Subject: Robotic training glove for stroke patients

Hello,

We sell home therapy equipment online and want a robotic training glove for people whose right hand is weak after a stroke. It comes with a table unit, and with a light glove for the healthy left hand, whose closing and opening the weak hand then follows. We plan 20,000 sets a year.

The glove should bend and straighten each digit, singly or together: at least 160° of total curl in a finger and 100° in the thumb, all five from flat to fist in 3 s. Thumb and index finger must meet in a pinch. The hand must hold a 60 mm tumbler of 250 g, a fifth of it on each digit. At a pause or a power loss the hand must be let go.

The first size is large: wrist 55 × 36 mm, hand 105 mm wide and 230 mm round at the knuckles, fingers up to 65 mm round, little finger 57 mm, thumb 69 mm. Patients put the glove on with one hand. It may weigh 200 g, and the whole set 1.2 kg.

The unit should stay within 190 × 150 × 75 mm with its leads out, and let the patient sit 0.9 m away. We need two hours of use per charge, charging by USB-C, and controls that can be wiped with a damp cloth.

Everything goes by parcel. The packed set must survive a 0.8 m drop, and the battery needs its UN 38.3 transport test. Returns hurt us most, so a fault in one digit must be repairable without unpicking the glove.

Our maker moulds plastics by injection only and has a sewing room. Sewing on shaped work costs it far more than sewing flat. We can pay 60 US dollars for the boxed set.

Regards,
Purchasing, home therapy range

**Design reasoning**

**What a weak hand asks of the drive**

A tumbler that lies on the digits puts 50 g, or 0.49 N, on each. The worst place is the far end of a long finger's pocket, about 150 mm from its first bend, so a digit needs 0.49 × 0.15 = 0.074 N m plus whatever the patient's own stiffness takes. That is little torque, but it must come five times over, in both directions, within 200 g on the hand.

Geared motors and links on the hand would use up that weight and would have to line up with every wearer's joints. Cords from the table unit keep the weight off. A digit's 0.074 N m on a 10 mm lever is 7.4 N of cord pull, and one full turn of bends in the sheath at a friction of 0.15 makes it 19 N at the winch. Each digit would also need a second way to open, its own motor and its own position control. At 60 dollars that loses. Air needs one pump, bends softly and pushes no harder than its relief valve allows. I choose air, with the pump on the table.

**A bellows that pushes and a tape that doesn't stretch**

Each digit carries one TPU bellows, 18.2 mm over the crests with a 0.6 mm wall, along a woven polyester tape on its back. The bellows lengthens and the tape does not, so the digit curls toward the palm. Vacuum stacks the folds and opens the hand.

The bellows' centre line lies 12.5 mm from the middle of the tape. I count 130 mm² of working area at half stroke, so 100 kPa gives 130 × 0.1 × 12.5 = 162 N mm, or 0.16 N m against the 0.074 needed. I expect about 0.09 N m to be left in a full fist, still to be measured. There are no pins or bearings to load.

At the relief pressure of 130 kPa the thrust is 150 mm² × 0.13 = 20 N. I allow 23 N, because squeezed folds push too. The tape has at least 17 mm² of section, so it sees 1.4 MPa.

The curl is shared out over groups of folds. Beyond the back of the hand the index and little finger have five groups of up to 36°, the middle and ring finger six of 32°, and the thumb four of 28°. A 36° bend lengthens a group by 12.5 × 0.63 = 7.9 mm, about 2 mm a fold. A long free bellows would buckle sideways, so a band holds it down between all groups. The fingers curl in planes one stall apart, and the thumb's plane is turned to meet the index tip.

The wearer's joints lie about 10 mm below the tape. From flat to fist a long finger therefore slides some 10 × 3.35 rad = 34 mm in its cloth. So the fingertip pockets are long; whether the slide chafes is to be tested, and a smooth lining added if it does. A short loop holds each finger nearer its root and leaves the web of the hand free.

**Bellows that come off, seams that stay**

Sewing the bellows into a sleeve would be simple, but one leak would then scrap the glove. Instead, small PA6 feet are bar-tacked to the tape while it is flat, and an ABS band snaps each bellows neck onto its foot. The end feet have heels that take the cap's thrust. A leaking bellows unsnaps, and no seam is touched.

A set holds 38 bands and 38 feet, 760,000 of each a year, so their moulds must be plain two-plate tools. Windows through the foot's flange let the steel form the catch ledges without a slide. The maker can't blow the bellows, so they are bought. Their moulded end caps are bonded 6.8 mm deep.

The loops and pockets are die cut flat and rolled to a U, with seams only along the edges of the tape. The wrap is 2 mm loop-faced neoprene, stretched over a pad and trimmed. Its palm opens along the middle, and a wrist flap and three straps close on it by hooks, so that one healthy hand should manage them. The mirror glove has a body of 1 mm stretch knit without a closure, and one switch in its palm.

**One pump for five digits**

Two reversing valves per digit would make ten. I use one pair for the whole set, one selector valve per digit, and a vent: eight valves. The price is that one finger can't open while another closes. The selectors and the vent are open without current, so pause, a blown fuse or a flat battery lets every digit breathe to the room. A shut selector holds a pose. A pressure sensor ends each stroke, which saves five position sensors.

For a fist, bellows and hoses hold about 170 cm³ at twice atmospheric pressure, against 140 cm³ of plain air at the start: 2 × 170 − 140 = 200 cm³ to pump. The bought diaphragm pump moves 8 L/min, or 133 cm³/s, unloaded. At half that on average, the stroke takes 3 s. A bigger pump would cost weight and running time.

The set draws about 8 W. Two 18650 cells hold 7.4 V × 2.6 Ah = 19 Wh, enough for 2.4 h. I buy them as a finished pack with protection board and thermistor, since a loose-cell build would need its own transport test.

The hose is a five-way TPU ribbon, cut 1.1 m long. Its plug has five nozzles in O-rings, two pinch latches, and a key pin that fits one way up and tells the controller that the glove is connected.

**A case that has to travel**

Floor space is what the unit lacks, so it is stacked: valves on a plate near the floor, the power board on posts above them, and the control board under the lid. The pump lies along one side and the battery stands at one end. Both shells are ABS with 2.2 mm walls. The touch keys work through one unbroken polycarbonate sheet, which wipes clean.

For the drop I assume 16 mm of give in the carton. A springy cushion peaks at twice the mean: 2 × 800 / 16 = 100 g. The 160 g pump then pulls with 157 N. It hangs in rubber sleeves at three screws with 3 mm of sway, which also keeps its buzz off the table. A 2 mm bulkhead stands between it and the cells. The battery is held by a moulded strap over a foam pad.

The valves, sensor and socket are piped on their plate at the bench and lowered in as one group. No two plugs on the power board are alike, and a single 15-wire link, 180 mm long, crosses the seam. Four screws close the case. On the glove, feet and panels are sewn to the tapes first, then the tapes to the open wrap, then palm and straps. The leak-tested bellows go on after the last seam, and the hoses after them.

**Against the brief**

- Curl: the folds have travel for 180° to 192° in the fingers and 112° in the thumb. How far a stiff hand follows, closing and opening, is to be tested.
- Single digits, and following the healthy hand: the selector valves and the palm switch allow both; the control program is still to be written and tested.
- Fist in 3 s: to be tested, with nothing in hand. A hand held flat by vacuum starts with less air and takes longer. The time must be worked out from the pump's flow curve, and a stronger pump fitted if it is over.
- Pinch: the planes meet; the contact is to be tested.
- Tumbler: not shown. At half stroke 0.16 N m covers the 0.074 N m of a glass that lies on the digits. An upright one hangs by friction: at a coefficient of 0.3 each digit must press with 0.49 / 0.3 = 1.6 N, or 0.25 N m at the pocket's end. The real points of contact have to be worked out, and the pockets may need a rubber face. Whether a smooth glass slips is to be tested.
- Release: met at a power loss, by valves that are open without current. The pause key also relies on the control program, so it is to be tested. A hung program could keep the hand held, and the unit with its keys may stand 0.9 m off, beyond the healthy hand. The main switch is therefore a latching stop button on 1.1 m of cable, which lies beside that hand and cuts the current to pump and valves directly. A second press starts the controller anew, and the control program shuts no valve before a session is begun; that belongs to its test.
- Fit: met at the wrist, 57 × 38 mm inside, at the knuckles, about 109 mm wide and open toward the palm but for adjustable straps, so that 230 mm round goes in, and in the loops, 69 mm round and 61 mm for the little finger. The pockets are 3 mm shallower at their mouths: 63 mm round for fingers, 55 mm for the little finger, 67 mm for the thumb. The tape doesn't stretch, so the largest digits must stretch the cloth there by up to 6%, which is to be tested. The mirror glove must stretch by about a quarter to go on, and its finger stubs, 60 mm round inside, by up to 9% on the thickest finger; both are to be tested.
- One-handed fitting: to be tested with patients.
- Mass: estimated at 160 g for the glove and 1,050 g for the set, of which the stop button and its cable take 54 g; to be weighed.
- Unit: met, 170 × 133 × 66 mm with the hose and the mirror cable out. The stop button's cable stays on, and has 17 mm left to turn in.
- Reach: met, with 1.1 m of hose and as much cable on the mirror glove and on the stop button.
- Running time: met by calculation with a new pack, 2.4 h. One that has aged to 80% gives 1.9 h, so larger cells or a lower draw are needed.
- USB-C: met. Wiping: met. The touch keys lie under their sheet, and the stop button is bought sealed, where a rocker in the unit's side would let the damp in.
- Drop: to be tested, in a carton still to be designed for the 16 mm of give. The bulkhead has yet to be calculated for the pump's 157 N. The crown of the battery strap is the piece to look at first. If it breaks, the cells are thrown about inside the unit, so it must hold the pack's 0.1 × 100 × 9.81 = 98 N. It spans 70 mm, and the pad spreads the load over 36 mm, which bends it with 98 / 2 × (35 − 9) = 1,270 N mm. A flat crown of 2 mm has a section modulus of 6 mm³ and would see over 200 MPa. This one is 8 mm high and hollowed from above to 2 mm walls: it has 52 mm³ and sees 24 MPa, where ABS yields at about 40.
- UN 38.3: a condition of buying the pack, still to be shown by its supplier.
- Repair: met for a leaking bellows or a broken band, which come off without unpicking. A torn loop or tape, or a broken foot, still means the sewing room. Sewn gloves, complete with feet, are therefore stocked as spares, onto which the sound bellows and their bands are snapped. Whether that swap will do is to be asked of the buyer.
- Price: not costed; quotes for parts, sewing and carton must come before release. The single pump, shared valves, missing position sensors and flat sewing serve it.

The weak spots are the falling torque near a fist, the finger's slide in its pocket, and a mirror glove that copies only the whole hand.

design.py (build123d, millimetres) builds the pieces and their assembly, and ends with product, the parts list, where each made piece names the folder of its shop programs. Its other words: bodies: what moves as one, the first standing still; joins: how the copies of a body hold; joints: a tree, each at 0 in the pose drawn; after: joints that move first; holds_by: the pair that keeps a setting, or hand, or load; followers: pushed along until they touch; cables: drawn only; order: each copy with the way it comes from, and how far; show: about six seconds of the product at work; stands: false if it is held, hung or bolted down; mounted: what a wall, door or bench holds; comes_out: pulls right out; tube: a soft hose that may be pinched shut; slings: cloth or cord fast to two bodies; limbs: a latch, tab or flap that bends as part of its piece; yearly: how many are made in a year; spec: the ratings, loads, sizes and flows of such a product; drives: what moves each axis; tools: tool points with their payload. Part 1 of 3:

FILE: design.py
"""Pneumatic hand rehabilitation robot: powered right glove, pump unit and mirror glove."""

import math
from itertools import accumulate

from build123d import *


# ---------------------------------------------------------------- actuators
# Each digit has one bellows, blown straight and in one piece from TPU of 90 Shore A, at a fold pitch of 4.75; it is bought from a blow moulder. It is drawn in lengths, fold groups that bend and necks that stay in their bands
# Fold groups as the feet hold them: length on the centre line, curl, folds
ROOT_GROUP, SHORT_GROUP, FINGER_GROUP, THUMB_GROUP = (11, 14, 3), (17, 16, 4), (18, 16, 4), (20, 16, 4)
CREST_R, VALLEY_R, BELLOWS_WALL = 9.1, 5.5, 0.6  # a fold holds 9 of wall, and opens to 7 at most in a fist
NECK_R, BOND = 6, 0.05  # plain necks lie between the groups; the caps are bonded into the first and the last
BAND_W, BAND_R, BAND_GRIP, LEAD_IN = 7, 9.2, 0.04, 0.5  # a band grips lightly: the folds on either side of it locate the neck
LIFT = 12  # centre line above the tape
LEG_T, CATCH_Z, CATCH, CATCH_PLAY = 1.3, -8.6, 0.5, 0.05  # a band's two legs snap under the ledges of its foot
FLANGE_L, FLANGE_W, FLANGE_T, FLANGE_R, TAIL_L = 15, 17, 1.2, 3, 11.5  # an end foot runs on so far from the middle of its band
NEEDLE_D, NEEDLE_EDGE, NEEDLE_Y = 1.4, 2, 4.6  # a bar tack runs from each hole over the flange's edge
SADDLE_L, SADDLE_Z, SADDLE_WALL, HEEL_L, RAMP = 6.8, -4.5, 1.5, 7.7, 52
LUG_W, LUG_R, LUG_ANGLE = 5, 10.4, 50
CAP_R, CAP_RIM, CAP_WALL, CAP_DOME, PLUG_L = 8.6, 0.8, 1.6, 3.5, 6.8
SPIGOT_D, BARB_D, BARB_AT, SPIGOT_TIP, SPIGOT_BORE, SPIGOT_L = 3.5, 3.96, 3.2, 2.7, 1.6, 6  # barbed, for tube 5 x 3, which the chamfered tip enters freely
TUBE_D, TUBE_BORE, LEAD_D = 5, 3, 5.6

# ---------------------------------------------------------------- powered glove; x runs from the wrist, y to the thumb, z out of the back of the hand
HAND = Location((-317, 74, 138), (85, -34, 23))
CLOTH_T, WRAP_T = 1.5, 2  # the fabric is faced neoprene, with loops on the wrap; its seams are overlocked, and their allowances left out
# The back of each digit is one length of woven tape, which carries the feet and takes the bellows' thrust. Like the bellows it is drawn in lengths, flats under the feet and bends between them
TAPE_T, SEAM_W, SEAM_H = 1, 1.4, 0.5  # the edges roll into the overlocked seams, which stand as ridges
HINGE_DEPTH = LIFT + TAPE_T / 2
FLAT = FLANGE_L / 2 - NEEDLE_EDGE  # the tacks hold the tape flat so far to either side of a band
TIP_DROOP, TIP_L = 45, 20  # beyond the last foot the tape turns down over the fingertip
WAIST_Y, WAIST_L = 7, 7  # beside a strap the tape is hot-cut back to its feet, and where the strap goes through to so far from its middle
# Stalls of size L: fold group, number of free groups, width, depth inside; 73, 69, 69 and 61 round inside
STALLS = {"Thumb": (THUMB_GROUP, 4, 23, 21), "Index": (FINGER_GROUP, 5, 23, 19), "Long": (FINGER_GROUP, 6, 23, 19), "Little": (SHORT_GROUP, 5, 20, 17)}
# The palm side is a loop and a pocket, two flat panels with lengthwise seams only. Places along a tape: a band, counted from the knuckle band, and the way beyond it
# The middle of the knuckle lies under band 1, so a loop begins 24 beyond it and leaves the web of the hand free
LOOP_FROM, POCKET_FROM = (2, 5), {"Thumb": (2, -8), "Index": (3, 4), "Long": (4, -9), "Little": (3, 4)}
POCKET_TAPER, SLIT = 3, 2  # a pocket is so much shallower at its mouth and at the last band; each edge of the slit between loop and pocket is hollowed so far
# Rows of a cloth shell: x, y from, y to, y of the crown, height, fullness on either side of it
WRAP_BACK = [(0, -30, 31, 0, 21, 2.2, 2.2), (30, -43, 39, 11, 22.5, 2.8, 2.2), (60, -53.5, 49, 18, 27, 4.4, 2.2), (88, -56, 57, 18, 35, 5, 3)]
PALM_DEPTHS, PALM_END, PALM_GAP = (21, 21, 19, 16), 60, 2  # the palm opens along its middle to let the hand in
FLAP_FROM, FLAP_TO, FLAP_LAP = 1, 20, 6
# Each digit: its knuckle band, and the roll of that band's foot; the groups fixed on the hand, toward the wrist, with their roll and the roll of the foot behind; its stall; the curl of one group in a fist
# The fingers curl in planes a stall apart, and the thumb's plane meets the tip of the index
DIGITS = {
    "thumb": (((64, 63, 8.5), (-71, -17.5, 41)), -8, [(THUMB_GROUP, 72, 12), (THUMB_GROUP, 88, 25)], "Thumb", 28),
    "index": (((86.5, 33, 47.1), (-7.5, -21.5, 5.5)), 0, [(FINGER_GROUP, -118, 0), (ROOT_GROUP, -87, 6)], "Index", 36),
    "middle": (((80, 3, 45.6), (-5, -20.5, 7)), 5, [(ROOT_GROUP, -125, 6)], "Long", 32),
    "ring": (((74, -22.5, 43.5), (-5, -15.5, 6.5)), 7, [(ROOT_GROUP, 98, 9)], "Long", 32),
    "little": (((77.5, -44.5, 42), (-5, -17.5, 6.5)), 19, [(ROOT_GROUP, 96, 22)], "Little", 36),
}
WEB_SIDE = {"thumb": -1, "index": -1, "middle": 1, "ring": -1, "little": 1}  # of the tape, where its strap passes
# Straps: yaw and roll of their plane, then corners (along, across, up, width, bend radius) from the tab on the back to the tab on the palm
# The two web straps turn down 20 beyond the knuckles. They are 10 wide where they bear on the skin
STRAPS = {
    "thumb": ((26, -27), [(27, -9.5, 22.3, 18, 0), (45, -4.5, 27, 13.5, 30), (70, -3.5, 28, 18, 100), (122, -5.5, 32, 22, 5), (120.5, -5.5, 13, 22, 10), (74, -3, -39.5, 22, 25), (41.5, -30.5, -42, 22, 30), (4.5, -32.5, -31.6, 22, 0)]),
    "index": ((10, 0), [(27.5, -14, 22.4, 14, 0), (52, -4.5, 29.4, 10, 30), (63, 0, 31.5, 9.5, 60), (85, 2, 36.9, 11.5, 60), (109, 1, 42.5, 9, 15), (130, 1.5, 32.5, 9.5, 6), (124, -2.5, 5, 11, 8), (65, 2, -20.7, 13, 10), (30.5, 0.5, -22.6, 14, 0)]),
    "ring": ((2, 10), [(34.5, -29, 25, 10, 0), (58, -28.5, 35.7, 5, 20), (83, -28.3, 42.5, 5, 30), (107.5, -27, 42.7, 5, 4), (119, -27, 27.5, 9, 6), (116, -28, 8, 10, 8), (62.5, -13, -18.8, 12, 10), (28, -12, -21.1, 13, 0)]),
}
STITCH_L, STITCH_EDGE, STITCH_DEPTH = 20, 5, 0.3
PATCH_L, PATCH_W, PATCH_T = 16, 9, 1
KEEPER_W, KEEPERS_AT = 8, (82, 124)
# Connectors at the wrist, in the glove's frame: place, and direction away from the fingers
CONNECTORS = {"thumb": ((-11, 8, 24), (-7, -7, 0)), "index": ((-3.5, -5, 26), (-10, -2, -1)), "middle": ((2, -13, 26), (-10, 0, -1)), "ring": ((5.5, -22, 24), (-10, 1, -1)), "little": ((8.5, -31, 19), (-10, 2, -1))}
CONNECTOR_D, CONNECTOR_L = 7, 3
# Middle of the ribbon from the wrist to the plug, with the bearing of its width
# It is cut 1.1 m long and hangs in a loop behind the table; 0.6 m are drawn, along the table's edge
RIBBON = [((-339, 84, 101), 170), ((-349, 101, 73), 170), ((-363, 108, 45), 170), ((-373, 115, 22), 165), ((-365, 135, 7), 150), ((-320, 158, 4.5), 105), ((-240, 160, 3.5), 90), ((-130, 165, 3.5), 92),
          ((-75, 170, 6), 85), ((-43, 160, 16), 60), ((-15, 136, 26), 35), ((-1, 108, 32), 5)]
RIBBON_STEP, RIBBON_PITCH = 15, 5.2

# ---------------------------------------------------------------- pump unit
LONG_END, SHORT_END, HALF_L, HALF_W, CORNER_R = (65, 61), (83, 45), 85, 65.5, 6  # where the bowed sides meet the chamfers
BASE_Z, SEAM_Z, TOP_Z, WALL, DRAFT, BASE_DRAFT, EDGE_R = 2, 18, 66, 2.2, 1, 2, 2.4
FLOOR_Z, CEILING_Z, LIP_H = BASE_Z + WALL, TOP_Z - 3.2, 2
PANEL_T, PANEL_INSET = 1, 3.5
VENT_R, VENT_Z, VENT_D, VENT_PITCH = 19.5, 23, 1, 2.5
USB_W, USB_Z0, USB_Z1 = 9.6, 16.2, 19.8  # for a USB-C receptacle, 8.94 x 3.26
PILLARS, PILLAR_Z = [(x, y) for x in (-64, 64) for y in (-49, 49)], 44
FEET, FOOT_D, FOOT_H = [(x, y) for x in (-50, 50) for y in (-44, 44)], 10, 3
KEYS = [(-59, 37), (-43, 37), (-27, 37), (-11, 37), (-35, 18), (12, 16), (17, -12), (29, -23), (45, -22), (61, -14), (31, 32), (44, 32), (57, 32)]
KEY_D, SPRING_D, SPRING_WIRE, SPRING_FREE = 8.6, 8, 0.4, 11
WINDOW, WINDOW_BAR, DISPLAY_AT = (-61, -9.5, -35.5, 3), -14, (-35.25, -25)  # x from, x to, y from, y to
BOARD_T, MASK_WALL = 1.6, 1.2
CONTROL_Z, CONTROL_BOARD, CONTROL_SCREWS = 55.2, (-73, 73, -39, 44), [(-68, -32), (-68, 10), (68, -32), (68, 20), (6, -32), (16, 38)]
POWER_Z, POWER_BOARD, POWER_NOTCH, POWER_SCREWS = 43, (-60, 44, -3, 38), (20, 8), [(-38, 2), (14, 2), (-38.5, 33), (40, 33)]  # on posts of the valve plate; its notch clears the pump
CHARGE_Z, CHARGE_BOARD, CHARGE_SCREWS, TONGUE_X, TONGUE_HALF = 14.8, (-82, -60, -17, 17), [(-78, -13), (-78, 13)], -83.4, 9
SMALL_BOSS_D, SMALL_PILOT, SMALL_HOLE, BOSS_D, PILOT, SCREW_HOLE = 4.6, 1.8, 2.4, 5.8, 2.4, 3.2
POST_D, POST_PILOT_L = 6.6, 9.5  # a post is hollow from end to end, so that its two core pins steady each other
SERIES = {"XH": (2.5, 6.1), "PH": (2, 4.8), "GH": (1.25, 4.3)}  # JST plugs of 3, 2 and 1 A: pitch and height
CRIMP_IN = 2.5  # a core ends in its crimp, this far inside the socket's mouth
# Plugs of the power board, no two alike: place on its edge, the way that they face, series, and their cores from left to right as one looks into the socket
PLUGS = {
    "battery": ((44, 14), (1, 0), "XH", ["GND", "NTC", "CELLS"]), "stop button": ((44, 24.5), (1, 0), "XH", ["FUSED", "VSW"]),
    "pump": ((-46, -3), (0, -1), "PH", ["VSW", "MOTOR"]), "speaker": ((-54.5, -3), (0, -1), "GH", ["SPK_A", "SPK_B"]),
    "charger": ((-60, 12), (-1, 0), "PH", ["GND", "FUSED", "NTC", "LAMP", "CHARGING"]), "valves": ((-60, 25), (-1, 0), "PH", ["SUCK", "VSW", "VSW", "BLOW"]),
    "switches": ((-22, 38), (0, 1), "GH", ["PLUG", "GND", "GND", "MIRROR"]), "sensor": ((12, 38), (0, 1), "PH", ["GND", "PRESSURE", "+5V"]),
    "bank": ((27, 38), (0, 1), "PH", ["VSW", "VENT", "THUMB", "INDEX", "MIDDLE", "RING", "LITTLE"]),
    "link": ((-12, -3), (0, -1), "PH", ["LAMP", "CHARGING", "VOICE", "PUMP", "AMPS", "MIRROR", "PLUG", "GND", "+5V", "MOSI", "ENABLE", "LATCH", "SCK", "PRESSURE", "LEVEL"]),
}
CONTROL_PLUG, CHARGE_PLUG = (24, -4), (-67, -17)  # both face -y, as the link's socket does, and take their cores in the same order along x
PUMP_AT, PUMP_SIDE, MOTOR_D, MOTOR_L, CRANK_END, HEAD_END = (23, -37, 26), 30, 27.7, 38, 21, 39.5
INLET_Z, PORT_Z, PUMP_PORT_Y = 18, 34, -7
# The pump hangs at three ears of two rubber sleeves, with 3 mm of sway room; the motor's sleeve stops it one way, a foam buffer the other
SLEEVE_X, SLEEVE_L, SLEEVE_WALL, SLEEVE_GRIP, EAR_Y, EAR_Z, EAR_T, EAR_W = 18, 20, 2.5, 0.4, 20, 11, 3.5, 9.4
HEAD_EAR, HEAD_SLEEVE_L, PUMP_PAD_T, BUFFER = (41.3, 9), 15.5, 6, (20, 18, 4)
SPACER_D, SPACER_L = 5, 3  # the screw clamps the spacer, and its washer squeezes the ear by 14%
PLATE_Z, PLATE_T, PLATE_SCREWS = 9.5, 2, [(-55.5, 30), (30, 32), (-34, -24), (4, 2)]
DECK_Z = PLATE_Z + PLATE_T
BANK_PITCH, BANK_X0, BANK_X1, BANK_Y0, BANK_Y1, COIL_Y = 10, -30.5, 45, 8, 26, 17
VENT_X, VENT_BORE, BLOW_Y, SUCK_X = 3 * BANK_PITCH, 2, 20, -27  # the sixth valve of the bank opens to the room by a plain port; the bank's two inlets
VALVE_X, VALVE_H, VALVE_SCREWS = -50, 13, [(-4.5, 20), (4.5, 20)]
BANK_SCREWS = [(x, COIL_Y) for x in (-2 * BANK_PITCH, VENT_X)]
RELIEF_X, RELIEF_HUB, RELIEF_D, SADDLE_AT, SENSOR_AT = -24, 4, 9, 7.5, (42, 21)
TUBE_BEND = 13.4  # silicone 5 x 3 kinks at 11 under full vacuum
AIR_SLOTS, AIR_SLOT = [(4 * k, 46) for k in range(-5, 6)], (1.6, 12)  # in the floor: the pump breathes, and the coils cool
BATTERY, BATTERY_SCREWS = (60, 79, -33.5, 33.5, FLOOR_Z, 41.8), [(72, -40.3), (72, 40.3)]
BATTERY_PLAY, BATTERY_PAD_T, PAD_SQUEEZE, BULKHEAD_T, BULKHEAD_Z = 0.3, 2, 0.3, 2, 41
STRAP_Z, CROWN_H = BATTERY[5] + BATTERY_PAD_T * (1 - PAD_SQUEEZE), 8  # the crown of the battery strap holds 98 N in a drop
SPEAKER_AT, SPEAKER_D, SPEAKER_T = (0, -62, 27), 28, 4.5
SEAT_Y, SEAT_Z, BUSH_X, BUSH_CUT, JACK_X, JACK_D = 62, 10.5, 45, (10, 8), -42, 6  # snap-in bush of the stop button's cable; 3.5 mm jack with an M6 bush
STOP_AT, STOP_D, STOP_CABLE_D = (125, 30, 0), 50, 4  # the stop button lies on the table by the healthy hand; its cable is 1.1 m long, and drawn short
SOCKET_Y, SOCKET_T, SOCKET_HALF, BEZEL_HALF, BEZEL_TOP, FLANGE_Z, GUIDE_T = 61.5, 2, 33, 29, 46, 8, 1.8
PORT_PITCH, NOZZLE_D, NOZZLE_L, CORD_D, GLAND_D, GLAND_L, SOCKET_L = 7.5, 4, 7, 1.5, 6.4, 2, 6.5  # for O-rings 4 x 1.5
SOCKET_SCREWS = [(-14, -9.5), (14, -9.5)]
PIN_AT, PIN_D, PIN_L = (-PORT_PITCH, -7.8), 3, 6.3  # lets the plug in one way up only, and presses the plug switch
LEVER_SWITCH, LEVER_AT, LEVER_ROOM = (12.8, 5.8, 6.5), 4, 5  # its body; where the pin meets its lever; room for the free lever
TERMINAL_PITCH = 5.08  # from the lever's hinge: common, normally open, normally closed; the lead takes the first two
SINK_D, SINK_L, NOZZLE_TIP = 6.9, 1.3, 3.1  # the countersinks gather a plug that comes 1.9 aside
GRIP_L, GRIP_W, GRIP_H, GRIP_RIBS, RIB_T, RIB_PITCH = 22, 40, 10, 6, 1.6, 3.1
LATCH_X, LATCH_T, LATCH_H, LATCH_BARB, LATCH_TIP = 24.5, 2.6, 6, 0.7, 5.7  # a pinch of about 8 N at the middle of the arms lets go
LATCH_ROOT, LATCH_PLAY, LATCH_STOP, LATCH_TRAVEL, LATCH_TURN = 3.2, 0.25, 1, 1.7, 3.1  # a pip stops each arm after 1 mm, so that its tip still finds the window
PLUG_AWAY = 130  # free of the socket after the length of its nozzles, the plug is drawn back this far
PORTS = [k * PORT_PITCH for k in (2, 1, 0, -1, -2)]  # thumb to little finger

# ---------------------------------------------------------------- mirror glove, on the left hand
MIRROR = Location((79, 178, 28.4), (-3, -4, -35))
MIRROR_T = 1  # a pull-on glove of four-way stretch knit: its cuff, 184 round inside, passes a hand of 229 with a quarter of stretch
MIRROR_CUFF = [(0, -37.5, 37.5, 0, 22, 2.3, 2.3), (20, -40.5, 40.5, 0, 22, 2.4, 2.4), (40, -46.5, 46.5, 0, 23.5, 2.8, 2.8), (60, -52, 52, 0, 24, 3.2, 3.2)]
MIRROR_KNUCKLES = [(0, -41, 41, 0, 24, 2.8, 2.8), (17, -43, 43, 0, 23.5, 3, 3), (34, -44, 44, 0, 20, 3.2, 3.2), (51, -44, 44, 0, 10.8, 3.4, 3.4)]
HEM_W = 6  # elastic binding round the cuff
KNUCKLES_Y, STUB_L, STUB_D, THUMB_D, STUB_WRAP = 11, 14, 22, 25, 356
CASE_L, CASE_W, CASE_H, CASE_WALL, CASE_LEDGE, CASE_X = 40, 18, 7, 1.2, 2.2, 14
SWITCH_BOARD, SWITCH_TOP = (34, 15, 1), 5
CABLE_D, CABLE_X, CABLE_Z, NOTCH_W, RELIEF_L = 2.6, -12.5, 5.1, 4, 8
CASE_PATCH = [(-37, 0, -5.6, 26, 0), (-26, 0, -1, 26, 2.5), (-22, 0, 9, 26, 2.5), (22, 0, 9, 26, 2.5), (26, 0, -1, 26, 2.5), (37, 0, -5.6, 26, 0)]

# ---------------------------------------------------------------- helpers
def bend(length, angle):
    """Moves along x by length, on an arc that turns down by angle."""
    if not angle:
        return Pos(length, 0, 0)
    radius = length / math.radians(angle)
    return Pos(0, 0, -radius) * Rot(0, angle, 0) * Pos(0, 0, radius)


def spot(place, x=0, y=0, z=0):
    return (place * Pos(x, y, z)).position


def heading(place, x=0, y=0, z=0):
    return (spot(place, x, y, z) - place.position).normalized()


def half_step(group):
    """From the middle of a band to the middle of the next fold group."""
    return Pos(BAND_W / 2, 0, 0) * bend(group[0] / 2, group[1] / 2)


def step(group):
    """From one band to the next."""
    return Pos(BAND_W / 2, 0, 0) * bend(*group[:2]) * Pos(BAND_W / 2, 0, 0)


def chain(digit):
    """Places of a digit's bands and of its fold groups, from the root to the tip."""
    knuckle, foot, fixed, stall, _ = DIGITS[digit]
    (group, count, _, _), here = STALLS[stall], HAND * Location(*knuckle)
    bands = list(accumulate([step(group)] * count, lambda a, b: a * b, initial=here))
    groups = [place * half_step(group) for place in bands[:-1]]
    bands[0] = here * Rot(foot, 0, 0)
    for kind, roll, foot in fixed:
        start = here * Rot(roll, 0, 0) * step(kind).inverse()
        here = start * Rot(-roll, 0, 0)
        groups.insert(0, start * half_step(kind))
        bands.insert(0, here * Rot(foot, 0, 0))
    return bands, groups


def rod(start, way, length, d, d_end=None):
    """A round bar, or a cone, from a point along a direction."""
    plane = Plane(start, z_dir=way)
    return Solid.make_cylinder(d / 2, length, plane) if d_end in (None, d) else Solid.make_cone(d / 2, d_end / 2, length, plane)


def block(x0, x1, y0, y1, z0, z1):
    return Solid.make_box(x1 - x0, y1 - y0, z1 - z0, Plane((x0, y0, z0)))


def spigot(start, way):
    """A stem that thickens toward its root, a barb, and a lead-in."""
    barb, tip = (Vector(start) + Vector(way) * s for s in (BARB_AT, SPIGOT_L - LEAD_IN))
    return rod(start, way, BARB_AT, BARB_D - 0.06, SPIGOT_D).fuse(rod(barb, way, SPIGOT_L - LEAD_IN - BARB_AT, BARB_D, SPIGOT_D + 0.05), rod(tip, way, LEAD_IN, SPIGOT_D + 0.05, SPIGOT_TIP))


# ---------------------------------------------------------------- actuator pieces
def bellows_body(group, inside=False):
    """The outside of a fold group, or the air in it."""
    length, curl, folds = group
    pitch, neck = length / folds, NECK_R - BELLOWS_WALL * inside
    if inside:
        flank = [(0.75, VALLEY_R - BELLOWS_WALL), (pitch / 2 - 0.12, CREST_R - BELLOWS_WALL)]
    else:
        flank = [(0.3, VALLEY_R), (pitch / 2 - 0.55, CREST_R)]
    fold = flank + [(pitch - s, r) for s, r in reversed(flank)]
    first, last = bend(-length / 2, -curl / 2), bend(length / 2, curl / 2)
    rings = [(first * bend(k * pitch + s, curl * (k * pitch + s) / length), r) for k in range(folds) for s, r in fold]
    rings = [(first * Pos(-0.2 * inside, 0, 0), neck), (rings[0][0], neck), *rings[1:-1], (rings[-1][0], neck), (last * Pos(0.2 * inside, 0, 0), neck)]
    return Solid.make_loft([Wire.make_circle(r, Plane(place * Plane.YZ.location)) for place, r in rings], ruled=True)


def bellows(group):
    with BuildPart() as part:
        add(bellows_body(group))
        add(bellows_body(group, inside=True), mode=Mode.SUBTRACT)
    return part.part


def make_bellows_neck():
    with BuildPart() as part:
        with BuildSketch(Plane.YZ):
            Circle(NECK_R)
            Circle(NECK_R - BELLOWS_WALL, mode=Mode.SUBTRACT)
        extrude(amount=BAND_W / 2, both=True)
    return part.part


def band(lugs=False):
    """A horseshoe that goes over a neck and snaps on its foot."""
    inner, end, catch = NECK_R + CATCH_PLAY, FLANGE_T + 0.1 - LIFT, CATCH_Z - CATCH_PLAY
    with BuildPart() as part:
        with BuildSketch(Plane.YZ):
            Circle(BAND_R)
            Rectangle(2 * (inner + LEG_T), -end, align=(Align.CENTER, Align.MAX))
            Circle(NECK_R - BAND_GRIP, mode=Mode.SUBTRACT)
            mouth = [(NECK_R - BAND_GRIP, 0), (inner, catch), (NECK_R - CATCH, catch), (NECK_R - CATCH, catch - 0.7), (inner + 0.3, end)]
            Polygon(*reversed(mouth), *((-y, z) for y, z in mouth), align=None, mode=Mode.SUBTRACT)
        extrude(amount=BAND_W / 2, both=True, taper=0.6)
        if lugs:
            with BuildSketch(Plane.YZ):
                with PolarLocations(LUG_R, 2, 90 - LUG_ANGLE, 4 * LUG_ANGLE):
                    Rectangle(2, LUG_W, align=(Align.MAX, Align.CENTER))
            extrude(amount=LUG_W / 2, both=True)
    return part.part


def make_band():
    return band()


def make_thumb_band():
    return band(lugs=True)


def cap_head():
    """The dome beyond the last band."""
    back, top = BAND_W / 2, BAND_W / 2 + CAP_DOME
    with BuildPart() as part:
        with BuildSketch():
            with BuildLine():
                Polyline((top, 4), (top, 0), (back, 0), (back, CAP_R), (BAND_W / 2 + CAP_RIM, CAP_R))
                RadiusArc((BAND_W / 2 + CAP_RIM, CAP_R), (top, 4), 6)
            make_face()
        revolve(axis=Axis.X)
    return part.part


def cap_room():
    """The core of a cap's plug."""
    d, length = 2 * (NECK_R - BELLOWS_WALL - CAP_WALL), PLUG_L + CAP_DOME - CAP_WALL
    return rod((BAND_W / 2 - PLUG_L, 0, 0), (1, 0, 0), length, d, d - 0.3)


def cap(inlet):
    """Its chamfered plug is bonded into the end neck, before the band goes round both."""
    top, d = BAND_W / 2 + CAP_DOME, 2 * (NECK_R - BELLOWS_WALL - BOND)
    with BuildPart() as part:
        add(rod((BAND_W / 2, 0, 0), (-1, 0, 0), PLUG_L, d, d - 0.14))
        chamfer(part.edges().sort_by(Axis.X)[0], LEAD_IN)
        add(cap_head())
        if inlet:
            add(spigot((top, 0, 0), (1, 0, 0)))
            add(rod((0, 0, 0), (1, 0, 0), top + SPIGOT_L, SPIGOT_BORE), mode=Mode.SUBTRACT)
        add(cap_room(), mode=Mode.SUBTRACT)
    return part.part


def make_root_cap():
    return cap(inlet=True)


def make_tip_cap():
    return cap(inlet=False)


STEM_HALF = NECK_R - CATCH - 0.1


def ledge_windows():
    """Through the flange, under the two ledges."""
    return [block(-SADDLE_L / 2, SADDLE_L / 2, y, y + 1.1, -LIFT, CATCH_Z) for y in (STEM_HALF, -STEM_HALF - 1.1)]


def saddle_coring():
    x, y = SADDLE_L / 2 - SADDLE_WALL, STEM_HALF - SADDLE_WALL
    return rib(-x, x, -y, y, -LIFT, SADDLE_Z)


def band_foot(end=False):
    """A low saddle on a flange, which is tacked to the flat tape. At the ends of a bellows a tail with two heels takes the thrust of the cap, and a ramp leads the cap in."""
    front, deck = TAIL_L if end else FLANGE_L / 2, FLANGE_T - LIFT
    with BuildPart() as part:
        with BuildSketch(Plane.XY.offset(-LIFT)):
            with Locations((-FLANGE_L / 2, 0)):
                RectangleRounded(FLANGE_L / 2 + front, FLANGE_W, FLANGE_R, align=(Align.MIN, Align.CENTER))
            with Locations([(x, y) for x in (NEEDLE_EDGE - FLANGE_L / 2, front - NEEDLE_EDGE) for y in (-NEEDLE_Y, NEEDLE_Y)]):
                Circle(NEEDLE_D / 2, mode=Mode.SUBTRACT)
        extrude(amount=FLANGE_T)
        levels = [(SADDLE_L, NECK_R, deck), (SADDLE_L - 0.06, NECK_R, CATCH_Z + 0.6), (SADDLE_L - 0.14, NECK_R - 0.9, SADDLE_Z)]
        add(Solid.make_loft([Wire.make_rect(length, 2 * half, Plane.XY.offset(z)) for length, half, z in levels], ruled=True))
        add([rod((-BAND_W / 2, 0, 0), (1, 0, 0), BAND_W, 2 * NECK_R), saddle_coring(), *ledge_windows()], mode=Mode.SUBTRACT)
        if end:
            add([rib(SADDLE_L / 2 - 1, HEEL_L, side * (STEM_HALF - 0.4), side * (STEM_HALF - 0.6 - SADDLE_WALL), deck, SADDLE_Z - 0.2) for side in (-1, 1)])
            ramp = Solid.extrude(Face(Wire.make_circle(CAP_R + 0.2, Plane.YZ.offset(BAND_W / 2 + 0.1))), heading(Rot(0, -RAMP, 0), z=1) * CAP_R)
            add([cap_head(), ramp], mode=Mode.SUBTRACT)
    return part.part


def make_band_foot():
    return band_foot()


def make_end_foot():
    return band_foot(end=True)


# ---------------------------------------------------------------- cut and rolled cloth
# A blank lies in the xy plane. Its stretches (length, angle) follow each other along x from start, measured in the middle of the cloth; x = 0 stays in place.
def stretch_places(start, stretches):
    """For each stretch: where it begins in the blank, its length, its angle and its place."""
    begins = list(accumulate((length for length, _ in stretches), initial=start))
    places = list(accumulate((bend(*s) for s in stretches), lambda a, b: a * b, initial=Location()))
    home = next(place * bend(-x, -x * angle / length) for x, (length, angle), place in zip(begins, stretches, places) if x <= 0 < x + length).inverse()
    return [(x, *s, home * place) for x, s, place in zip(begins, stretches, places)]


def rolled(blank, start, stretches, t=CLOTH_T):
    with BuildPart() as part:
        for x, length, angle, place in stretch_places(start, stretches):
            if not angle:
                flat = blank & Face.make_rect(length, 500, Plane((x + length / 2, 0, 0)))
                extrude(place * Pos(-x, 0, 0) * flat, amount=t / 2, both=True)
                continue
            rings = []
            count = max(6, round(abs(angle) / 10))
            for k in range(count + 1):
                at = x + length * min(max(k / count, 1e-7), 1 - 1e-7)
                across = (blank & Edge.make_line((at, -250, 0), (at, 250, 0))).edges()[0]
                y0, y1 = sorted(v.Y for v in across.vertices())
                here = place * bend(length * k / count, angle * k / count)
                rings.append(Wire.make_polygon([spot(here, 0, y, z) for y, z in ((y0, -t / 2), (y1, -t / 2), (y1, t / 2), (y0, t / 2))]))
            add(Solid.make_loft(rings))
    return part.part


# ---------------------------------------------------------------- finger stalls
def tape_step(group):
    """From under one band to under the next, in the middle of the tape."""
    return Pos(0, 0, HINGE_DEPTH) * step(group) * Pos(0, 0, -HINGE_DEPTH)


def tape_knee(group):
    """The tape lies flat under the feet, and bends half way between them."""
    return Pos(tape_step(group).position.X / (1 + math.cos(math.radians(group[1]))), 0, 0) * Rot(0, group[1] / 2, 0)


def tape_spot(group, count, beyond=0):
    """In the tape, so many bands on."""
    return math.prod([tape_step(group)] * count, start=Location()) * Pos(beyond, 0, 0)


def tape(stations, width, side=1, tail=0):
    """Through stations: a place, and how far the edge on that side is taken in. At the first stations, the tail."""
    def edge(trim):
        ridge = TAPE_T / 2 + (0 if trim else SEAM_H)
        return [(width / 2 - trim - y, z) for y, z in ((0, -TAPE_T / 2), (0, ridge), (SEAM_W - 0.3, ridge), (SEAM_W, TAPE_T / 2))]

    rings = []
    for k, (place, trim) in enumerate(stations):
        section = edge(trim * (side > 0 or k < tail)) + [(-y, z) for y, z in reversed(edge(trim * (side < 0 or k < tail)))]
        rings.append(Wire.make_polygon([spot(place, 0, y, z) for y, z in section]))
    with BuildPart() as part:
        add(Solid.make_loft(rings, ruled=True))
    return part.part


def tape_flat(stall):
    return tape([(Pos(x, 0, 0), 0) for x in (-FLAT, FLAT)], STALLS[stall][2])


def tape_bend(stall):
    group, _, width, _ = STALLS[stall]
    return tape([(Pos(FLAT, 0, 0), 0), (tape_knee(group), 0), (tape_spot(group, 1, -FLAT), 0)], width)


def web_tape(digit):
    group, _, width, _ = STALLS[DIGITS[digit][3]]
    start, trim = tape_knee(group).position.X - WAIST_L / 2, (width - FLANGE_W) / 2
    waist = [(place, width / 2 - WAIST_Y) for place in (Pos(start, 0, 0), tape_knee(group), tape_spot(group, 1, -start))]
    return tape([(Location(), trim), (Pos(start - 2, 0, 0), trim), *waist, (tape_spot(group, 1, 2 - start), trim), (tape_spot(group, 1, FLAT), 0)], width, WEB_SIDE[digit])


def stall_place(digit):
    """In the tape under the knuckle band."""
    return HAND * Location(*DIGITS[digit][0]) * Pos(0, 0, -HINGE_DEPTH)


def root_tape(digit):
    """It laps the wrap under all the fixed feet, with a tuck where it sways, and is box-stitched to it."""
    _, _, fixed, stall, _ = DIGITS[digit]
    (group, _, width, _), home = STALLS[stall], stall_place(digit).inverse()
    feet = [home * place * Pos(0, 0, -HINGE_DEPTH) for place in chain(digit)[0][: len(fixed) + 1]]
    places = [feet[0] * Pos(-TAIL_L, 0, 0), *[foot * Pos(x, 0, 0) for foot in feet for x in (-FLAT, FLAT)][1:], tape_knee(group) * Rot(DIGITS[digit][1] / 2, 0, 0), tape_spot(group, 1, -FLAT)]
    trim = (width - FLANGE_W) / 2
    end = (tape_spot(group, 1, FLAT), 0) if digit == "thumb" else (tape_step(group), trim)
    return tape([*((place, trim) for place in places), end], width, WEB_SIDE[digit], tail=3)


def panel_line(stall, pocket):
    """Places in the tape along a palm panel, and the panel's own: its x runs round the finger, its y along it, and its z out of the palm side."""
    group, count, _, depth = STALLS[stall]
    (a, after), (b, before) = (POCKET_FROM[stall], (count, 0)) if pocket else (LOOP_FROM, POCKET_FROM[stall])
    line = [tape_spot(group, a, after), *(tape_spot(group, k) * tape_knee(group) for k in range(a, b)), tape_spot(group, b, before - 0.5 * (not pocket))]
    start, end = (spot(place, z=POCKET_TAPER * pocket - depth - (TAPE_T + CLOTH_T) / 2) for place in (line[0], line[-1]))
    if pocket:
        tail = line.pop() * Pos(TAIL_L, 0, 0)
        line += [tail * Rot(0, TIP_DROOP / 2, 0), tail * Rot(0, TIP_DROOP, 0) * Pos(TIP_L, 0, 0)]
    return line, Plane(start, x_dir=(0, 1, 0), z_dir=Vector(0, 1, 0).cross(end - start)).location


def panel_cut(stall, pocket=False):
    """Blank, start and stretches of a palm panel. Rolled to a U, its long edges meet those of the tape, and a pocket's round end meets the tape's tip."""
    (line, place), radius = panel_line(stall, pocket), (STALLS[stall][2] - CLOTH_T) / 2
    line, quarter = [place.inverse() * here for here in line], math.pi * radius / 2
    seam = [spot(here, z=-TAPE_T / 2) for here in line]
    side = [(quarter - radius - p.Z, p.Y) for p in seam[: len(seam) - pocket]]

    def across(corner, way, hollow):
        """Where a plane through a corner of the panel cuts the rolled part."""
        turns = [math.radians(turn) for turn in range(-90, 91, 15)]
        return [(radius * t, corner.Y + (radius * (math.cos(t) - 1) - corner.Z) * way.Y / way.Z + hollow * math.cos(t) ** 2) for t in turns]

    mouth = across(seam[0], heading(line[0], z=1), SLIT)
    end = across(seam[-2], heading(line[-1], x=1), 0) if pocket else across(seam[-1], heading(line[-1], z=1), -SLIT)
    with BuildSketch() as blank:
        with BuildLine():
            Spline(mouth)
            Spline(end)
            Polyline(mouth[-1], *side, end[-1])
            Polyline(mouth[0], *((-x, y) for x, y in side), end[0])
        make_face()
    wall = max(x for x, _ in side) - quarter
    return blank.face(), -quarter - wall, [(wall, 0), (2 * quarter, 180), (wall, 0)]


def tip_tape(stall):
    """The last length, hot-cut round to the end of the pocket."""
    group, count, width, _ = STALLS[stall]
    (line, place), home = panel_line(stall, pocket=True), tape_spot(group, count).inverse()
    with BuildPart() as part:
        add(tape([(Pos(-FLAT, 0, 0), 0), *((home * here, 0) for here in line[-2:])], width))
        with BuildSketch(Plane(home * place * Pos(0, 0, CLOTH_T / 2 + 0.1) * Plane.XZ.location)):
            with Locations((0, -2 * width)):
                SlotOverall(4 * width, width + 0.2, rotation=90)
        extrude(amount=100, both=True, mode=Mode.INTERSECT)
    return part.part


def make_thumb_pocket():
    return rolled(*panel_cut("Thumb", pocket=True))


def make_index_pocket():
    return rolled(*panel_cut("Index", pocket=True))


def make_long_pocket():
    return rolled(*panel_cut("Long", pocket=True))


def make_little_pocket():
    return rolled(*panel_cut("Little", pocket=True))


def make_index_loop():
    return rolled(*panel_cut("Index"))


def make_long_loop():
    return rolled(*panel_cut("Long"))


def make_little_loop():
    return rolled(*panel_cut("Little"))


# ---------------------------------------------------------------- formed cloth
SKIRT = 12  # the pads over which cloth is formed run on so far past the trimmed piece


def pad(rows, grow=0):
    """A smooth half body through rows, grown or shrunk all round."""
    def beyond(a, b, x):
        return tuple(u + (v - u) * (x - a[0]) / (b[0] - a[0]) for u, v in zip(a, b))

    rows = [beyond(rows[0], rows[1], rows[0][0] - SKIRT / 2), *rows[1:-1], beyond(rows[-1], rows[-2], rows[-1][0] + SKIRT / 2)]
    rings = []
    for k, (x, y0, y1, crown, high, *fullness) in enumerate(rows):
        a, b = rows[max(k - 1, 0)], rows[min(k + 1, len(rows) - 1)]
        out, points = [grow * math.hypot(1, (b[i] - a[i]) / (b[0] - a[0])) for i in (1, 2, 4)], []
        for turn in range(0, 181, 15):
            c, s = math.cos(math.radians(turn)), math.sin(math.radians(turn))
            full, half = fullness[c > 0], y1 - crown if c > 0 else crown - y0
            r = (abs(c) ** full + s**full) ** (-1 / full)
            normal = Vector(0, math.copysign(abs(c) ** (full - 1), c) / half, s ** (full - 1) / high).normalized()
            points.append((x, crown + r * c * half + normal.Y * out[c > 0], r * s * high + normal.Z * out[2]))
        hem = [(x, y, grow - SKIRT) for y in (y1 + out[1], y0 - out[0])]
        arch = Edge.make_spline([hem[0], *points, hem[1]], parameters=list(range(len(points) + 2)))
        rings.append(Wire([arch, Edge.make_line(*hem)]))
    return Solid.make_loft(rings)


def formed(rows, x0, x1, z0=0, grow=0, y0=-100, y1=100, t=WRAP_T):
    with BuildPart() as part:
        add(pad(rows, grow) & block(x0, x1, y0, y1, z0, 100))
        add(pad(rows, grow - t), mode=Mode.SUBTRACT)
    return part.part


WRAP_PALM = [(x, -y1, -y0, -crown, depth, 2.4, 2.4) for (x, y0, y1, crown, *_), depth in zip(WRAP_BACK, PALM_DEPTHS)]


def make_wrap_back():
    return formed(WRAP_BACK, 0, WRAP_BACK[-1][0])


def make_thumb_palm():
    return formed(WRAP_PALM, 0, PALM_END, y1=-PALM_GAP / 2)


def make_heel_palm():
    return formed(WRAP_PALM, 0, PALM_END, y0=PALM_GAP / 2)


def make_wrist_flap():
    """Sewn to the thumb's half of the palm. It is lined with hook tape where it lies on the other half"""
    return formed(WRAP_PALM, FLAP_FROM, FLAP_TO, -FLAP_LAP, WRAP_T)


def make_mirror_cuff():
    return formed(MIRROR_CUFF, 0, MIRROR_CUFF[-1][0], t=MIRROR_T)


def make_mirror_hem():
    return formed(MIRROR_CUFF, 0, HEM_W, grow=MIRROR_T, t=MIRROR_T)


def make_mirror_knuckle_panel():
    return formed(MIRROR_KNUCKLES, 0, MIRROR_KNUCKLES[-1][0], t=MIRROR_T)


def stub_cut(d):
    girth = math.radians(STUB_WRAP) * (d - CLOTH_T) / 2
    return Face.make_rect(girth, STUB_L), -girth / 2, [(girth, STUB_WRAP)]


def make_mirror_stub():
    return rolled(*stub_cut(STUB_D))


def make_mirror_thumb_stub():
    return rolled(*stub_cut(THUMB_D))


# ---------------------------------------------------------------- straps
def strap_cut(corners, tabs=True):
    """Blank, start and stretches of a strap that runs round its corners."""
    legs = [(math.hypot(b[0] - a[0], b[2] - a[2]), math.degrees(math.atan2(b[2] - a[2], b[0] - a[0]))) for a, b in zip(corners, corners[1:])]
    turns = [0, *((a[1] - b[1] + 180) % 360 - 180 for a, b in zip(legs, legs[1:])), 0]
    cuts = [c[4] * math.tan(math.radians(abs(turn) / 2)) for c, turn in zip(corners, turns)]
    stretches, marks, x = [], [], 0
    for k, (length, _) in enumerate(legs):
        a, b, flat = corners[k], corners[k + 1], length - cuts[k] - cuts[k + 1]
        marks += [(x + s, *(a[i] + (b[i] - a[i]) * (cuts[k] + s) / length for i in (1, 3))) for s in (0, flat)]
        stretches += [(flat, 0), (b[4] * math.radians(abs(turns[k + 1])), turns[k + 1])]
        x += flat + stretches[-1][0]
    with BuildSketch() as blank:
        Polygon(*((s, v - w / 2) for s, v, w in marks), *((s, v + w / 2) for s, v, w in reversed(marks)), align=None)
        for end, corner in ((0, corners[0]), (-1, corners[-1])):
            fillet(blank.vertices().group_by(Axis.X)[end], 0.42 * corner[3] if tabs else 2)
    return blank.face(), 0, stretches[:-1]


def strap_start(corners):
    a, b = corners[:2]
    return Pos(a[0], 0, a[2]) * Rot(0, -math.degrees(math.atan2(b[2] - a[2], b[0] - a[0])), 0)


def strap_place(name):
    (yaw, roll), corners = STRAPS[name]
    return HAND * Rot(0, 0, yaw) * Rot(roll, 0, 0) * strap_start(corners)


def blank_spot(blank, x):
    """The middle of a strap's blank at x, turned along it."""
    a, b = ((blank & Edge.make_line((s, -250, 0), (s, 250, 0))).edges()[0].center().Y for s in (x - 1, x + 1))
    return Pos(x, (a + b) / 2, 0) * Rot(0, 0, math.degrees(math.atan2(b - a, 2)))


def strap_spot(name, x):
    """The middle of a strap's straight stretch, x along its blank; from the far end if negative."""
    blank, start, stretches = strap_cut(STRAPS[name][1])
    x %= sum(length for length, _ in stretches)
    begin, _, _, place = [s for s in stretch_places(start, stretches) if s[0] <= x][-1]
    return place * Pos(-begin, 0, 0) * blank_spot(blank, x)


def patch_place(name):
    """Of the hook patch under a strap's loose end."""
    return strap_place(name) * strap_spot(name, -PATCH_L / 2 - 4) * Pos(0, 0, -CLOTH_T / 2 - PATCH_T)


def stitch_boxes(name):
    """In the blank, the lines of the box stitches: one holds the tab on the back, the other the hook patch."""
    corners = STRAPS[name][1]
    blank, boxes = strap_cut(corners)[0], []
    for way, width, end in ((1, corners[0][3], 0), (-1, corners[-1][3], blank.bounding_box().max.X)):
        length = STITCH_L * min(width / 18, 1)
        with BuildSketch() as box:
            with Locations(blank_spot(blank, end + way * (STITCH_EDGE + length / 2))):
                RectangleRounded(length, width * 0.45, 1)
        boxes.append(box.face())
    return boxes


def strap(name):
    cut = strap_cut(STRAPS[name][1])
    body, boxes, stretches = rolled(*cut), stitch_boxes(name), stretch_places(*cut[1:])
    with BuildPart() as part:
        add(body)
        for box, (begin, _, _, place) in zip(boxes, (stretches[0], stretches[-1])):
            seam = Face(box.outer_wire().offset_2d(0.25), [box.outer_wire().offset_2d(-0.25)])
            needle = place * Pos(-begin, 0, -2 * CLOTH_T) * Solid.extrude(seam, (0, 0, 4 * CLOTH_T))
            add(needle.cut(Pos(heading(place, z=-1) * STITCH_DEPTH) * body), mode=Mode.SUBTRACT)
    return part.part


def make_thumb_strap():
    return strap("thumb")


def make_index_strap():
    return strap("index")


def make_ring_strap():
    return strap("ring")


def keeper_cut():
    """A flat loop round the thumb strap."""
    width = STRAPS["thumb"][1][3][3] - 1
    side = [(width / 2 - 0.5, 0), (1.5 * CLOTH_T * math.pi, 180)]
    stretches = [*side, (width, 0), *reversed(side)]
    length = sum(s for s, _ in stretches)
    return Face.make_rect(length, KEEPER_W), -length / 2, stretches


def make_strap_keeper():
    return rolled(*keeper_cut())


def make_hook_patch():
    with BuildPart() as part:
        with BuildSketch():
            RectangleRounded(PATCH_L, PATCH_W, 2)
        extrude(amount=PATCH_T)
    return part.part


def make_switch_patch():
    return rolled(*strap_cut(CASE_PATCH, tabs=False))


# ---------------------------------------------------------------- shells
def plan(inset=0, z=0):
    """The unit from above: four bowed sides and four chamfers."""
    (a, b), (c, d) = LONG_END, SHORT_END
    with BuildSketch(Plane.XY.offset(z)) as sketch:
        with BuildLine():
            for s in (-1, 1):
                ThreePointArc((-a, s * b), (0, s * HALF_W), (a, s * b))
                ThreePointArc((s * c, -d), (s * HALF_L, 0), (s * c, d))
                Line((s * a, b), (s * c, d))
                Line((s * a, -b), (s * c, -d))
        make_face()
        fillet(sketch.vertices(), CORNER_R)
        if inset:
            offset(amount=-inset)
    return sketch.sketch


def tub(inset, z, draft, edge=0):
    """The plan, drawn with draft from the seam up or down to z."""
    with BuildPart() as part:
        extrude(plan(inset, SEAM_Z), amount=z - SEAM_Z, taper=draft)
        if edge:
            fillet(part.edges().group_by(Axis.Z)[-1 if z > SEAM_Z else 0], edge)
    return part.part


def boss(at, z_root, z_tip, d):
    """d across at its tip, with draft."""
    length = abs(z_root - z_tip)
    return rod((*at, z_tip), (0, 0, z_root - z_tip), length, d, d + 2 * length * math.tan(math.radians(0.6)))


def bore(at, z_mouth, z_end, d):
    """d across at its mouth, with draft."""
    length = abs(z_end - z_mouth)
    return rod((*at, z_mouth), (0, 0, z_end - z_mouth), length, d, d - 2 * length * math.tan(math.radians(0.6)))


def hole(at, z0, z1, d):
    return rod((*at, z0), (0, 0, z1 - z0), abs(z1 - z0), d)


def rib(x0, x1, y0, y1, z_root, z_tip, draft=0.6):
    """These sizes at its root, with draft."""
    return Solid.extrude_taper(Face.make_rect(abs(x1 - x0), abs(y1 - y0), Plane(((x0 + x1) / 2, (y0 + y1) / 2, z_root), x_dir=(1, 0, 0), z_dir=(0, 0, z_tip - z_root))), (0, 0, z_tip - z_root), draft)


def vent_pins():
    rows = [(k, SEAM_Z + LIP_H + 1.8 + k * VENT_PITCH * 0.866) for k in range(10)]
    spots = [((i + k % 2 / 2) * VENT_PITCH, z) for k, z in rows for i in range(-8, 9)]
    return [rod((x, -HALF_W - 2, z), (0, 1, 0), WALL + 4, VENT_D) for x, z in spots if math.hypot(x, z - VENT_Z) < VENT_R]


def upper_notches():
    """For the air socket and the USB-C inlet."""
    return [rib(-BEZEL_HALF - 0.4, BEZEL_HALF + 0.4, HALF_W - 6, HALF_W + 4, SEAM_Z, BEZEL_TOP + 0.1), rib(-HALF_L - 4, -HALF_L + 6, -USB_W / 2, USB_W / 2, SEAM_Z, USB_Z1)]


def boss_corings():
    return [bore(at, TOP_Z, PILLAR_Z + 10, 4) for at in PILLARS]


def socket_guides(z_root, z_tip, y_wall):
    """Two angles in each shell stand behind the socket's flange, and take the push of the plug. Their tips are chamfered to lead it in."""
    back, side, low = SOCKET_Y - SOCKET_T - 0.1, SOCKET_HALF + 0.1, z_tip + math.copysign(3, z_root - z_tip)
    with BuildPart() as part:
        add([rib(s * x, s * (side + GUIDE_T), back - GUIDE_T, y, z_root, z_tip) for s in (-1, 1) for x, y in ((SOCKET_HALF - 4, back), (side, y_wall))])
        add(Solid.make_loft([Wire.make_rect(2 * (side + more), 2 * (HALF_W - back + more), Plane((0, HALF_W, z))) for z, more in ((low, 0), (z_tip, 0.9))]), mode=Mode.SUBTRACT)
    return part.solids()

def make_upper_shell():
    with BuildPart() as part:
        add(tub(0, TOP_Z, DRAFT, EDGE_R))
        add(tub(WALL, CEILING_Z, DRAFT, 1), mode=Mode.SUBTRACT)
        extrude(plan(WALL / 2, SEAM_Z), amount=LIP_H + 0.2, mode=Mode.SUBTRACT)
        extrude(plan(PANEL_INSET, TOP_Z), amount=-PANEL_T - 0.05, mode=Mode.SUBTRACT)
        add([boss(at, CEILING_Z, PILLAR_Z, BOSS_D) for at in PILLARS])
        add(boss_corings() + [bore(at, PILLAR_Z, PILLAR_Z + 11, PILOT) for at in PILLARS], mode=Mode.SUBTRACT)
        add([boss(at, CEILING_Z, CONTROL_Z + BOARD_T, SMALL_BOSS_D) for at in CONTROL_SCREWS])
        add([bore(at, CONTROL_Z + BOARD_T, CEILING_Z - 0.2, SMALL_PILOT) for at in CONTROL_SCREWS], mode=Mode.SUBTRACT)
        add(socket_guides(CEILING_Z, PORT_Z + 8, SOCKET_Y + 0.8))
        add([hole(at, CEILING_Z, TOP_Z, KEY_D) for at in KEYS] + [block(*WINDOW, CEILING_Z, TOP_Z)], mode=Mode.SUBTRACT)
        add(upper_notches() + vent_pins(), mode=Mode.SUBTRACT)
    return part.part


def seat_cuts():
    """Flat seats and holes for the bush of the stop button's cable and the mirror jack."""
    w, h = BUSH_CUT
    return [block(BUSH_X - w / 2 - 1, BUSH_X + w / 2 + 1, SEAT_Y, HALF_W + 2, SEAT_Z - h / 2 - 1, SEAT_Z + h / 2 + 1), block(BUSH_X - w / 2, BUSH_X + w / 2, SEAT_Y - 2.5, SEAT_Y, SEAT_Z - h / 2, SEAT_Z + h / 2),
            rod((JACK_X, SEAT_Y, SEAT_Z), (0, 1, 0), HALF_W + 2 - SEAT_Y, 10), rod((JACK_X, SEAT_Y - 2.5, SEAT_Z), (0, 1, 0), 2.5, JACK_D + 0.1)]


def pillar_bores():
    return [bore(at, BASE_Z, PILLAR_Z - WALL, 7.2) for at in PILLARS]


def usb_notch():
    """With room behind it for the tongue of the charge board."""
    inner, half, top = CHARGE_BOARD[0], TONGUE_HALF + 0.3, SEAM_Z + LIP_H
    return block(-HALF_L - 4, inner, -USB_W / 2, USB_W / 2, USB_Z0, top).fuse(block(TONGUE_X - 0.2, inner, -half, half, CHARGE_Z - 0.2, top), block(-HALF_L, inner, -half, half, SEAM_Z, top))


EARS = [(SLEEVE_X, PUMP_AT[1] + side * EAR_Y) for side in (-1, 1)] + [HEAD_EAR]


def bulkhead():
    """A wall between the pump and the battery, which turns round the battery's ends and is tied to two pillars."""
    x1, y0, (tie, pillar) = BATTERY[0] - BATTERY_PLAY, BATTERY[3] + BATTERY_PLAY, PILLARS[-1]
    x0, y1, half = x1 - BULKHEAD_T, y0 + BULKHEAD_T, BULKHEAD_T / 2
    corners = [(x1, y0), (tie + half, y0), (tie + half, pillar - 3), (tie - half, pillar - 3), (tie - half, y1), (x0, y1)]
    with BuildPart() as part:
        with BuildSketch(Plane.XY.offset(FLOOR_Z)):
            Polygon(*corners, *((x, -y) for x, y in reversed(corners)), align=None)
        extrude(amount=BULKHEAD_Z - FLOOR_Z, dir=(0, 0, 1), taper=0.6)
    return part.part


def make_bottom_shell():
    face, back = SPEAKER_AT[1], SPEAKER_AT[1] + SPEAKER_T
    with BuildPart() as part:
        add(tub(0, BASE_Z, BASE_DRAFT, EDGE_R + 0.6))
        extrude(plan(WALL / 2 + 0.1, SEAM_Z), amount=LIP_H)
        extrude(plan(WALL, SEAM_Z), amount=LIP_H, mode=Mode.SUBTRACT)
        add(tub(WALL, FLOOR_Z, BASE_DRAFT, 0.8), mode=Mode.SUBTRACT)
        add([usb_notch(), block(-BEZEL_HALF - 0.2, BEZEL_HALF + 0.2, HALF_W - 6, HALF_W, SEAM_Z, SEAM_Z + LIP_H)], mode=Mode.SUBTRACT)
        # pillars of the case screws
        add([bulkhead(), *(boss(at, FLOOR_Z, PILLAR_Z, 9.4) for at in PILLARS)])
        add(pillar_bores() + [hole(at, BASE_Z, PILLAR_Z, SCREW_HOLE) for at in PILLARS], mode=Mode.SUBTRACT)
        add([hole(at, BASE_Z, FOOT_H, FOOT_D + 0.4) for at in FEET], mode=Mode.SUBTRACT)
        with BuildSketch(Plane.XY.offset(BASE_Z)):
            with Locations(AIR_SLOTS):
                SlotOverall(AIR_SLOT[1], AIR_SLOT[0], rotation=90)
        extrude(amount=WALL, mode=Mode.SUBTRACT)
        # bosses for the pump, the two plates and the charge board
        for spots, z, d, pilot in ((EARS, EAR_Z, 7.4, 4), (PLATE_SCREWS + BATTERY_SCREWS, PLATE_Z, SMALL_BOSS_D, SMALL_PILOT), (CHARGE_SCREWS, CHARGE_Z, SMALL_BOSS_D, SMALL_PILOT)):
            add([boss(at, FLOOR_Z, z, d) for at in spots])
            add([(hole if spots is EARS else bore)(at, z, FLOOR_Z - 0.5, pilot) for at in spots], mode=Mode.SUBTRACT)
        add(rib(CHARGE_BOARD[1] - 3, CHARGE_BOARD[1] - 1.6, 0, 12, FLOOR_Z, CHARGE_Z))
        # battery ribs
        add([rib(BATTERY[1] + BATTERY_PLAY, HALF_L - 2, y - 0.7, y + 0.7, FLOOR_Z, SEAM_Z - 1) for y in (-20, -7, 7, 20)])
        # speaker cradle
        add([rib(-11, 11, back, back + 1.5, FLOOR_Z, SPEAKER_AT[2] - 2), rib(-0.7, 0.7, face - 1.5, back + 0.5, FLOOR_Z, SPEAKER_AT[2] - SPEAKER_D / 2)])
        add(socket_guides(FLOOR_Z, SEAM_Z - 1, SEAT_Y + 0.6))
        # pads behind the bush and the jack
        pads = [rib(math.copysign(SOCKET_HALF + 1, x), x, SEAT_Y - 2.1, HALF_W, FLOOR_Z - 0.5, SEAM_Z - 0.5) for x in (BUSH_X + 9, JACK_X - 6)]
        add([seat & tub(WALL / 2, BASE_Z, BASE_DRAFT) for seat in pads])
        add(seat_cuts(), mode=Mode.SUBTRACT)
    return part.part


def make_touch_panel():
    with BuildPart() as part:
        extrude(plan(PANEL_INSET + 0.15), amount=PANEL_T)
    return part.part


def plate(x0, x1, y0, y1, z=0, r=2):
    with BuildSketch(Plane.XY.offset(z)) as sketch:
        with Locations(((x0 + x1) / 2, (y0 + y1) / 2)):
            RectangleRounded(x1 - x0, y1 - y0, r)
    return sketch.sketch


MASK_H = CEILING_Z - CONTROL_Z - BOARD_T


def well_mouths():
    """They lead the springs in, which stand soldered on the control board."""
    return [rod((*at, 0), (0, 0, 1), 1.2, KEY_D + 2 * LEAD_IN, KEY_D - 0.2) for at in KEYS]


def make_light_mask():
    """A well round each key and round the display keeps the lamps apart."""
    x0, x1, y0, y1 = WINDOW
    with BuildPart() as part:
        extrude(plate(*CONTROL_BOARD, MASK_H), amount=-MASK_WALL)
        add([boss(at, MASK_H, 0, KEY_D + 2 * MASK_WALL) for at in KEYS])
        add(rib(x0 - MASK_WALL, x1 + MASK_WALL, y0 - MASK_WALL, y1 + MASK_WALL, MASK_H, 0))
        add([bore(at, MASK_H, 0, KEY_D) for at in KEYS] + well_mouths(), mode=Mode.SUBTRACT)
        add([rib(x0, x1, y0, WINDOW_BAR - MASK_WALL / 2, MASK_H, 0), rib(x0, x1, WINDOW_BAR + MASK_WALL / 2, y1, MASK_H, 0)], mode=Mode.SUBTRACT)
        add([hole(at, 0, MASK_H, SMALL_BOSS_D + 0.4) for at in CONTROL_SCREWS], mode=Mode.SUBTRACT)
    return part.part


SPRING_L = TOP_Z - PANEL_T - 0.05 - CONTROL_Z - BOARD_T


def make_touch_spring():
    with BuildPart() as part:
        with BuildSketch():
            Circle(SPRING_D / 2)
            Circle(SPRING_D / 2 - SPRING_WIRE, mode=Mode.SUBTRACT)
        extrude(amount=SPRING_L)
    return part.part


# ---------------------------------------------------------------- boards
def board(outline, holes, t=BOARD_T):
    with BuildPart() as part:
        extrude(plate(*outline), amount=t)
        for at in holes:
            add(hole(at, 0, t, SMALL_HOLE), mode=Mode.SUBTRACT)
    return part.part


SWITCH_OUTLINE = (-SWITCH_BOARD[0] / 2, SWITCH_BOARD[0] / 2, -SWITCH_BOARD[1] / 2, SWITCH_BOARD[1] / 2)


def make_control_board():
    return board(CONTROL_BOARD, CONTROL_SCREWS)


def make_power_board():
    (x, y), (_, right, front, _) = POWER_NOTCH, POWER_BOARD
    with BuildPart() as part:
        add(board(POWER_BOARD, POWER_SCREWS))
        extrude(plate(x, right + 5, front - 5, y), amount=BOARD_T, mode=Mode.SUBTRACT)
    return part.part


def make_charge_board():
    """A tongue carries the USB-C receptacle into the wall."""
    with BuildPart() as part:
        add(board(CHARGE_BOARD, CHARGE_SCREWS))
        with BuildSketch():
            Polygon((CHARGE_BOARD[0], -TONGUE_HALF), (CHARGE_BOARD[0], TONGUE_HALF), (TONGUE_X, TONGUE_HALF - 2.5), (TONGUE_X, 2.5 - TONGUE_HALF), align=None)
        extrude(amount=BOARD_T)
    return part.part


def make_switch_board():
    return board(SWITCH_OUTLINE, [], SWITCH_BOARD[2])


# ---------------------------------------------------------------- mounts of the air parts
def make_pump_sleeve():
    """About the motor's axis, with its ears at x = 0. It ends against the crankcase."""
    with BuildPart() as part:
        with BuildSketch(Plane.YZ.offset(PUMP_AT[0] - SLEEVE_X)):
            Circle(MOTOR_D / 2 + SLEEVE_WALL)
        extrude(amount=-SLEEVE_L)
        with BuildSketch(Plane.XY.offset(EAR_Z - PUMP_AT[2])):
            SlotCenterToCenter(2 * EAR_Y, EAR_W, rotation=90)
            with Locations((0, -EAR_Y), (0, EAR_Y)):
                Circle(SPACER_D / 2, mode=Mode.SUBTRACT)
        extrude(amount=EAR_T)
        add(rod((-SLEEVE_L, 0, 0), (1, 0, 0), 2 * SLEEVE_L, MOTOR_D - 2 * SLEEVE_GRIP), mode=Mode.SUBTRACT)
    return part.part
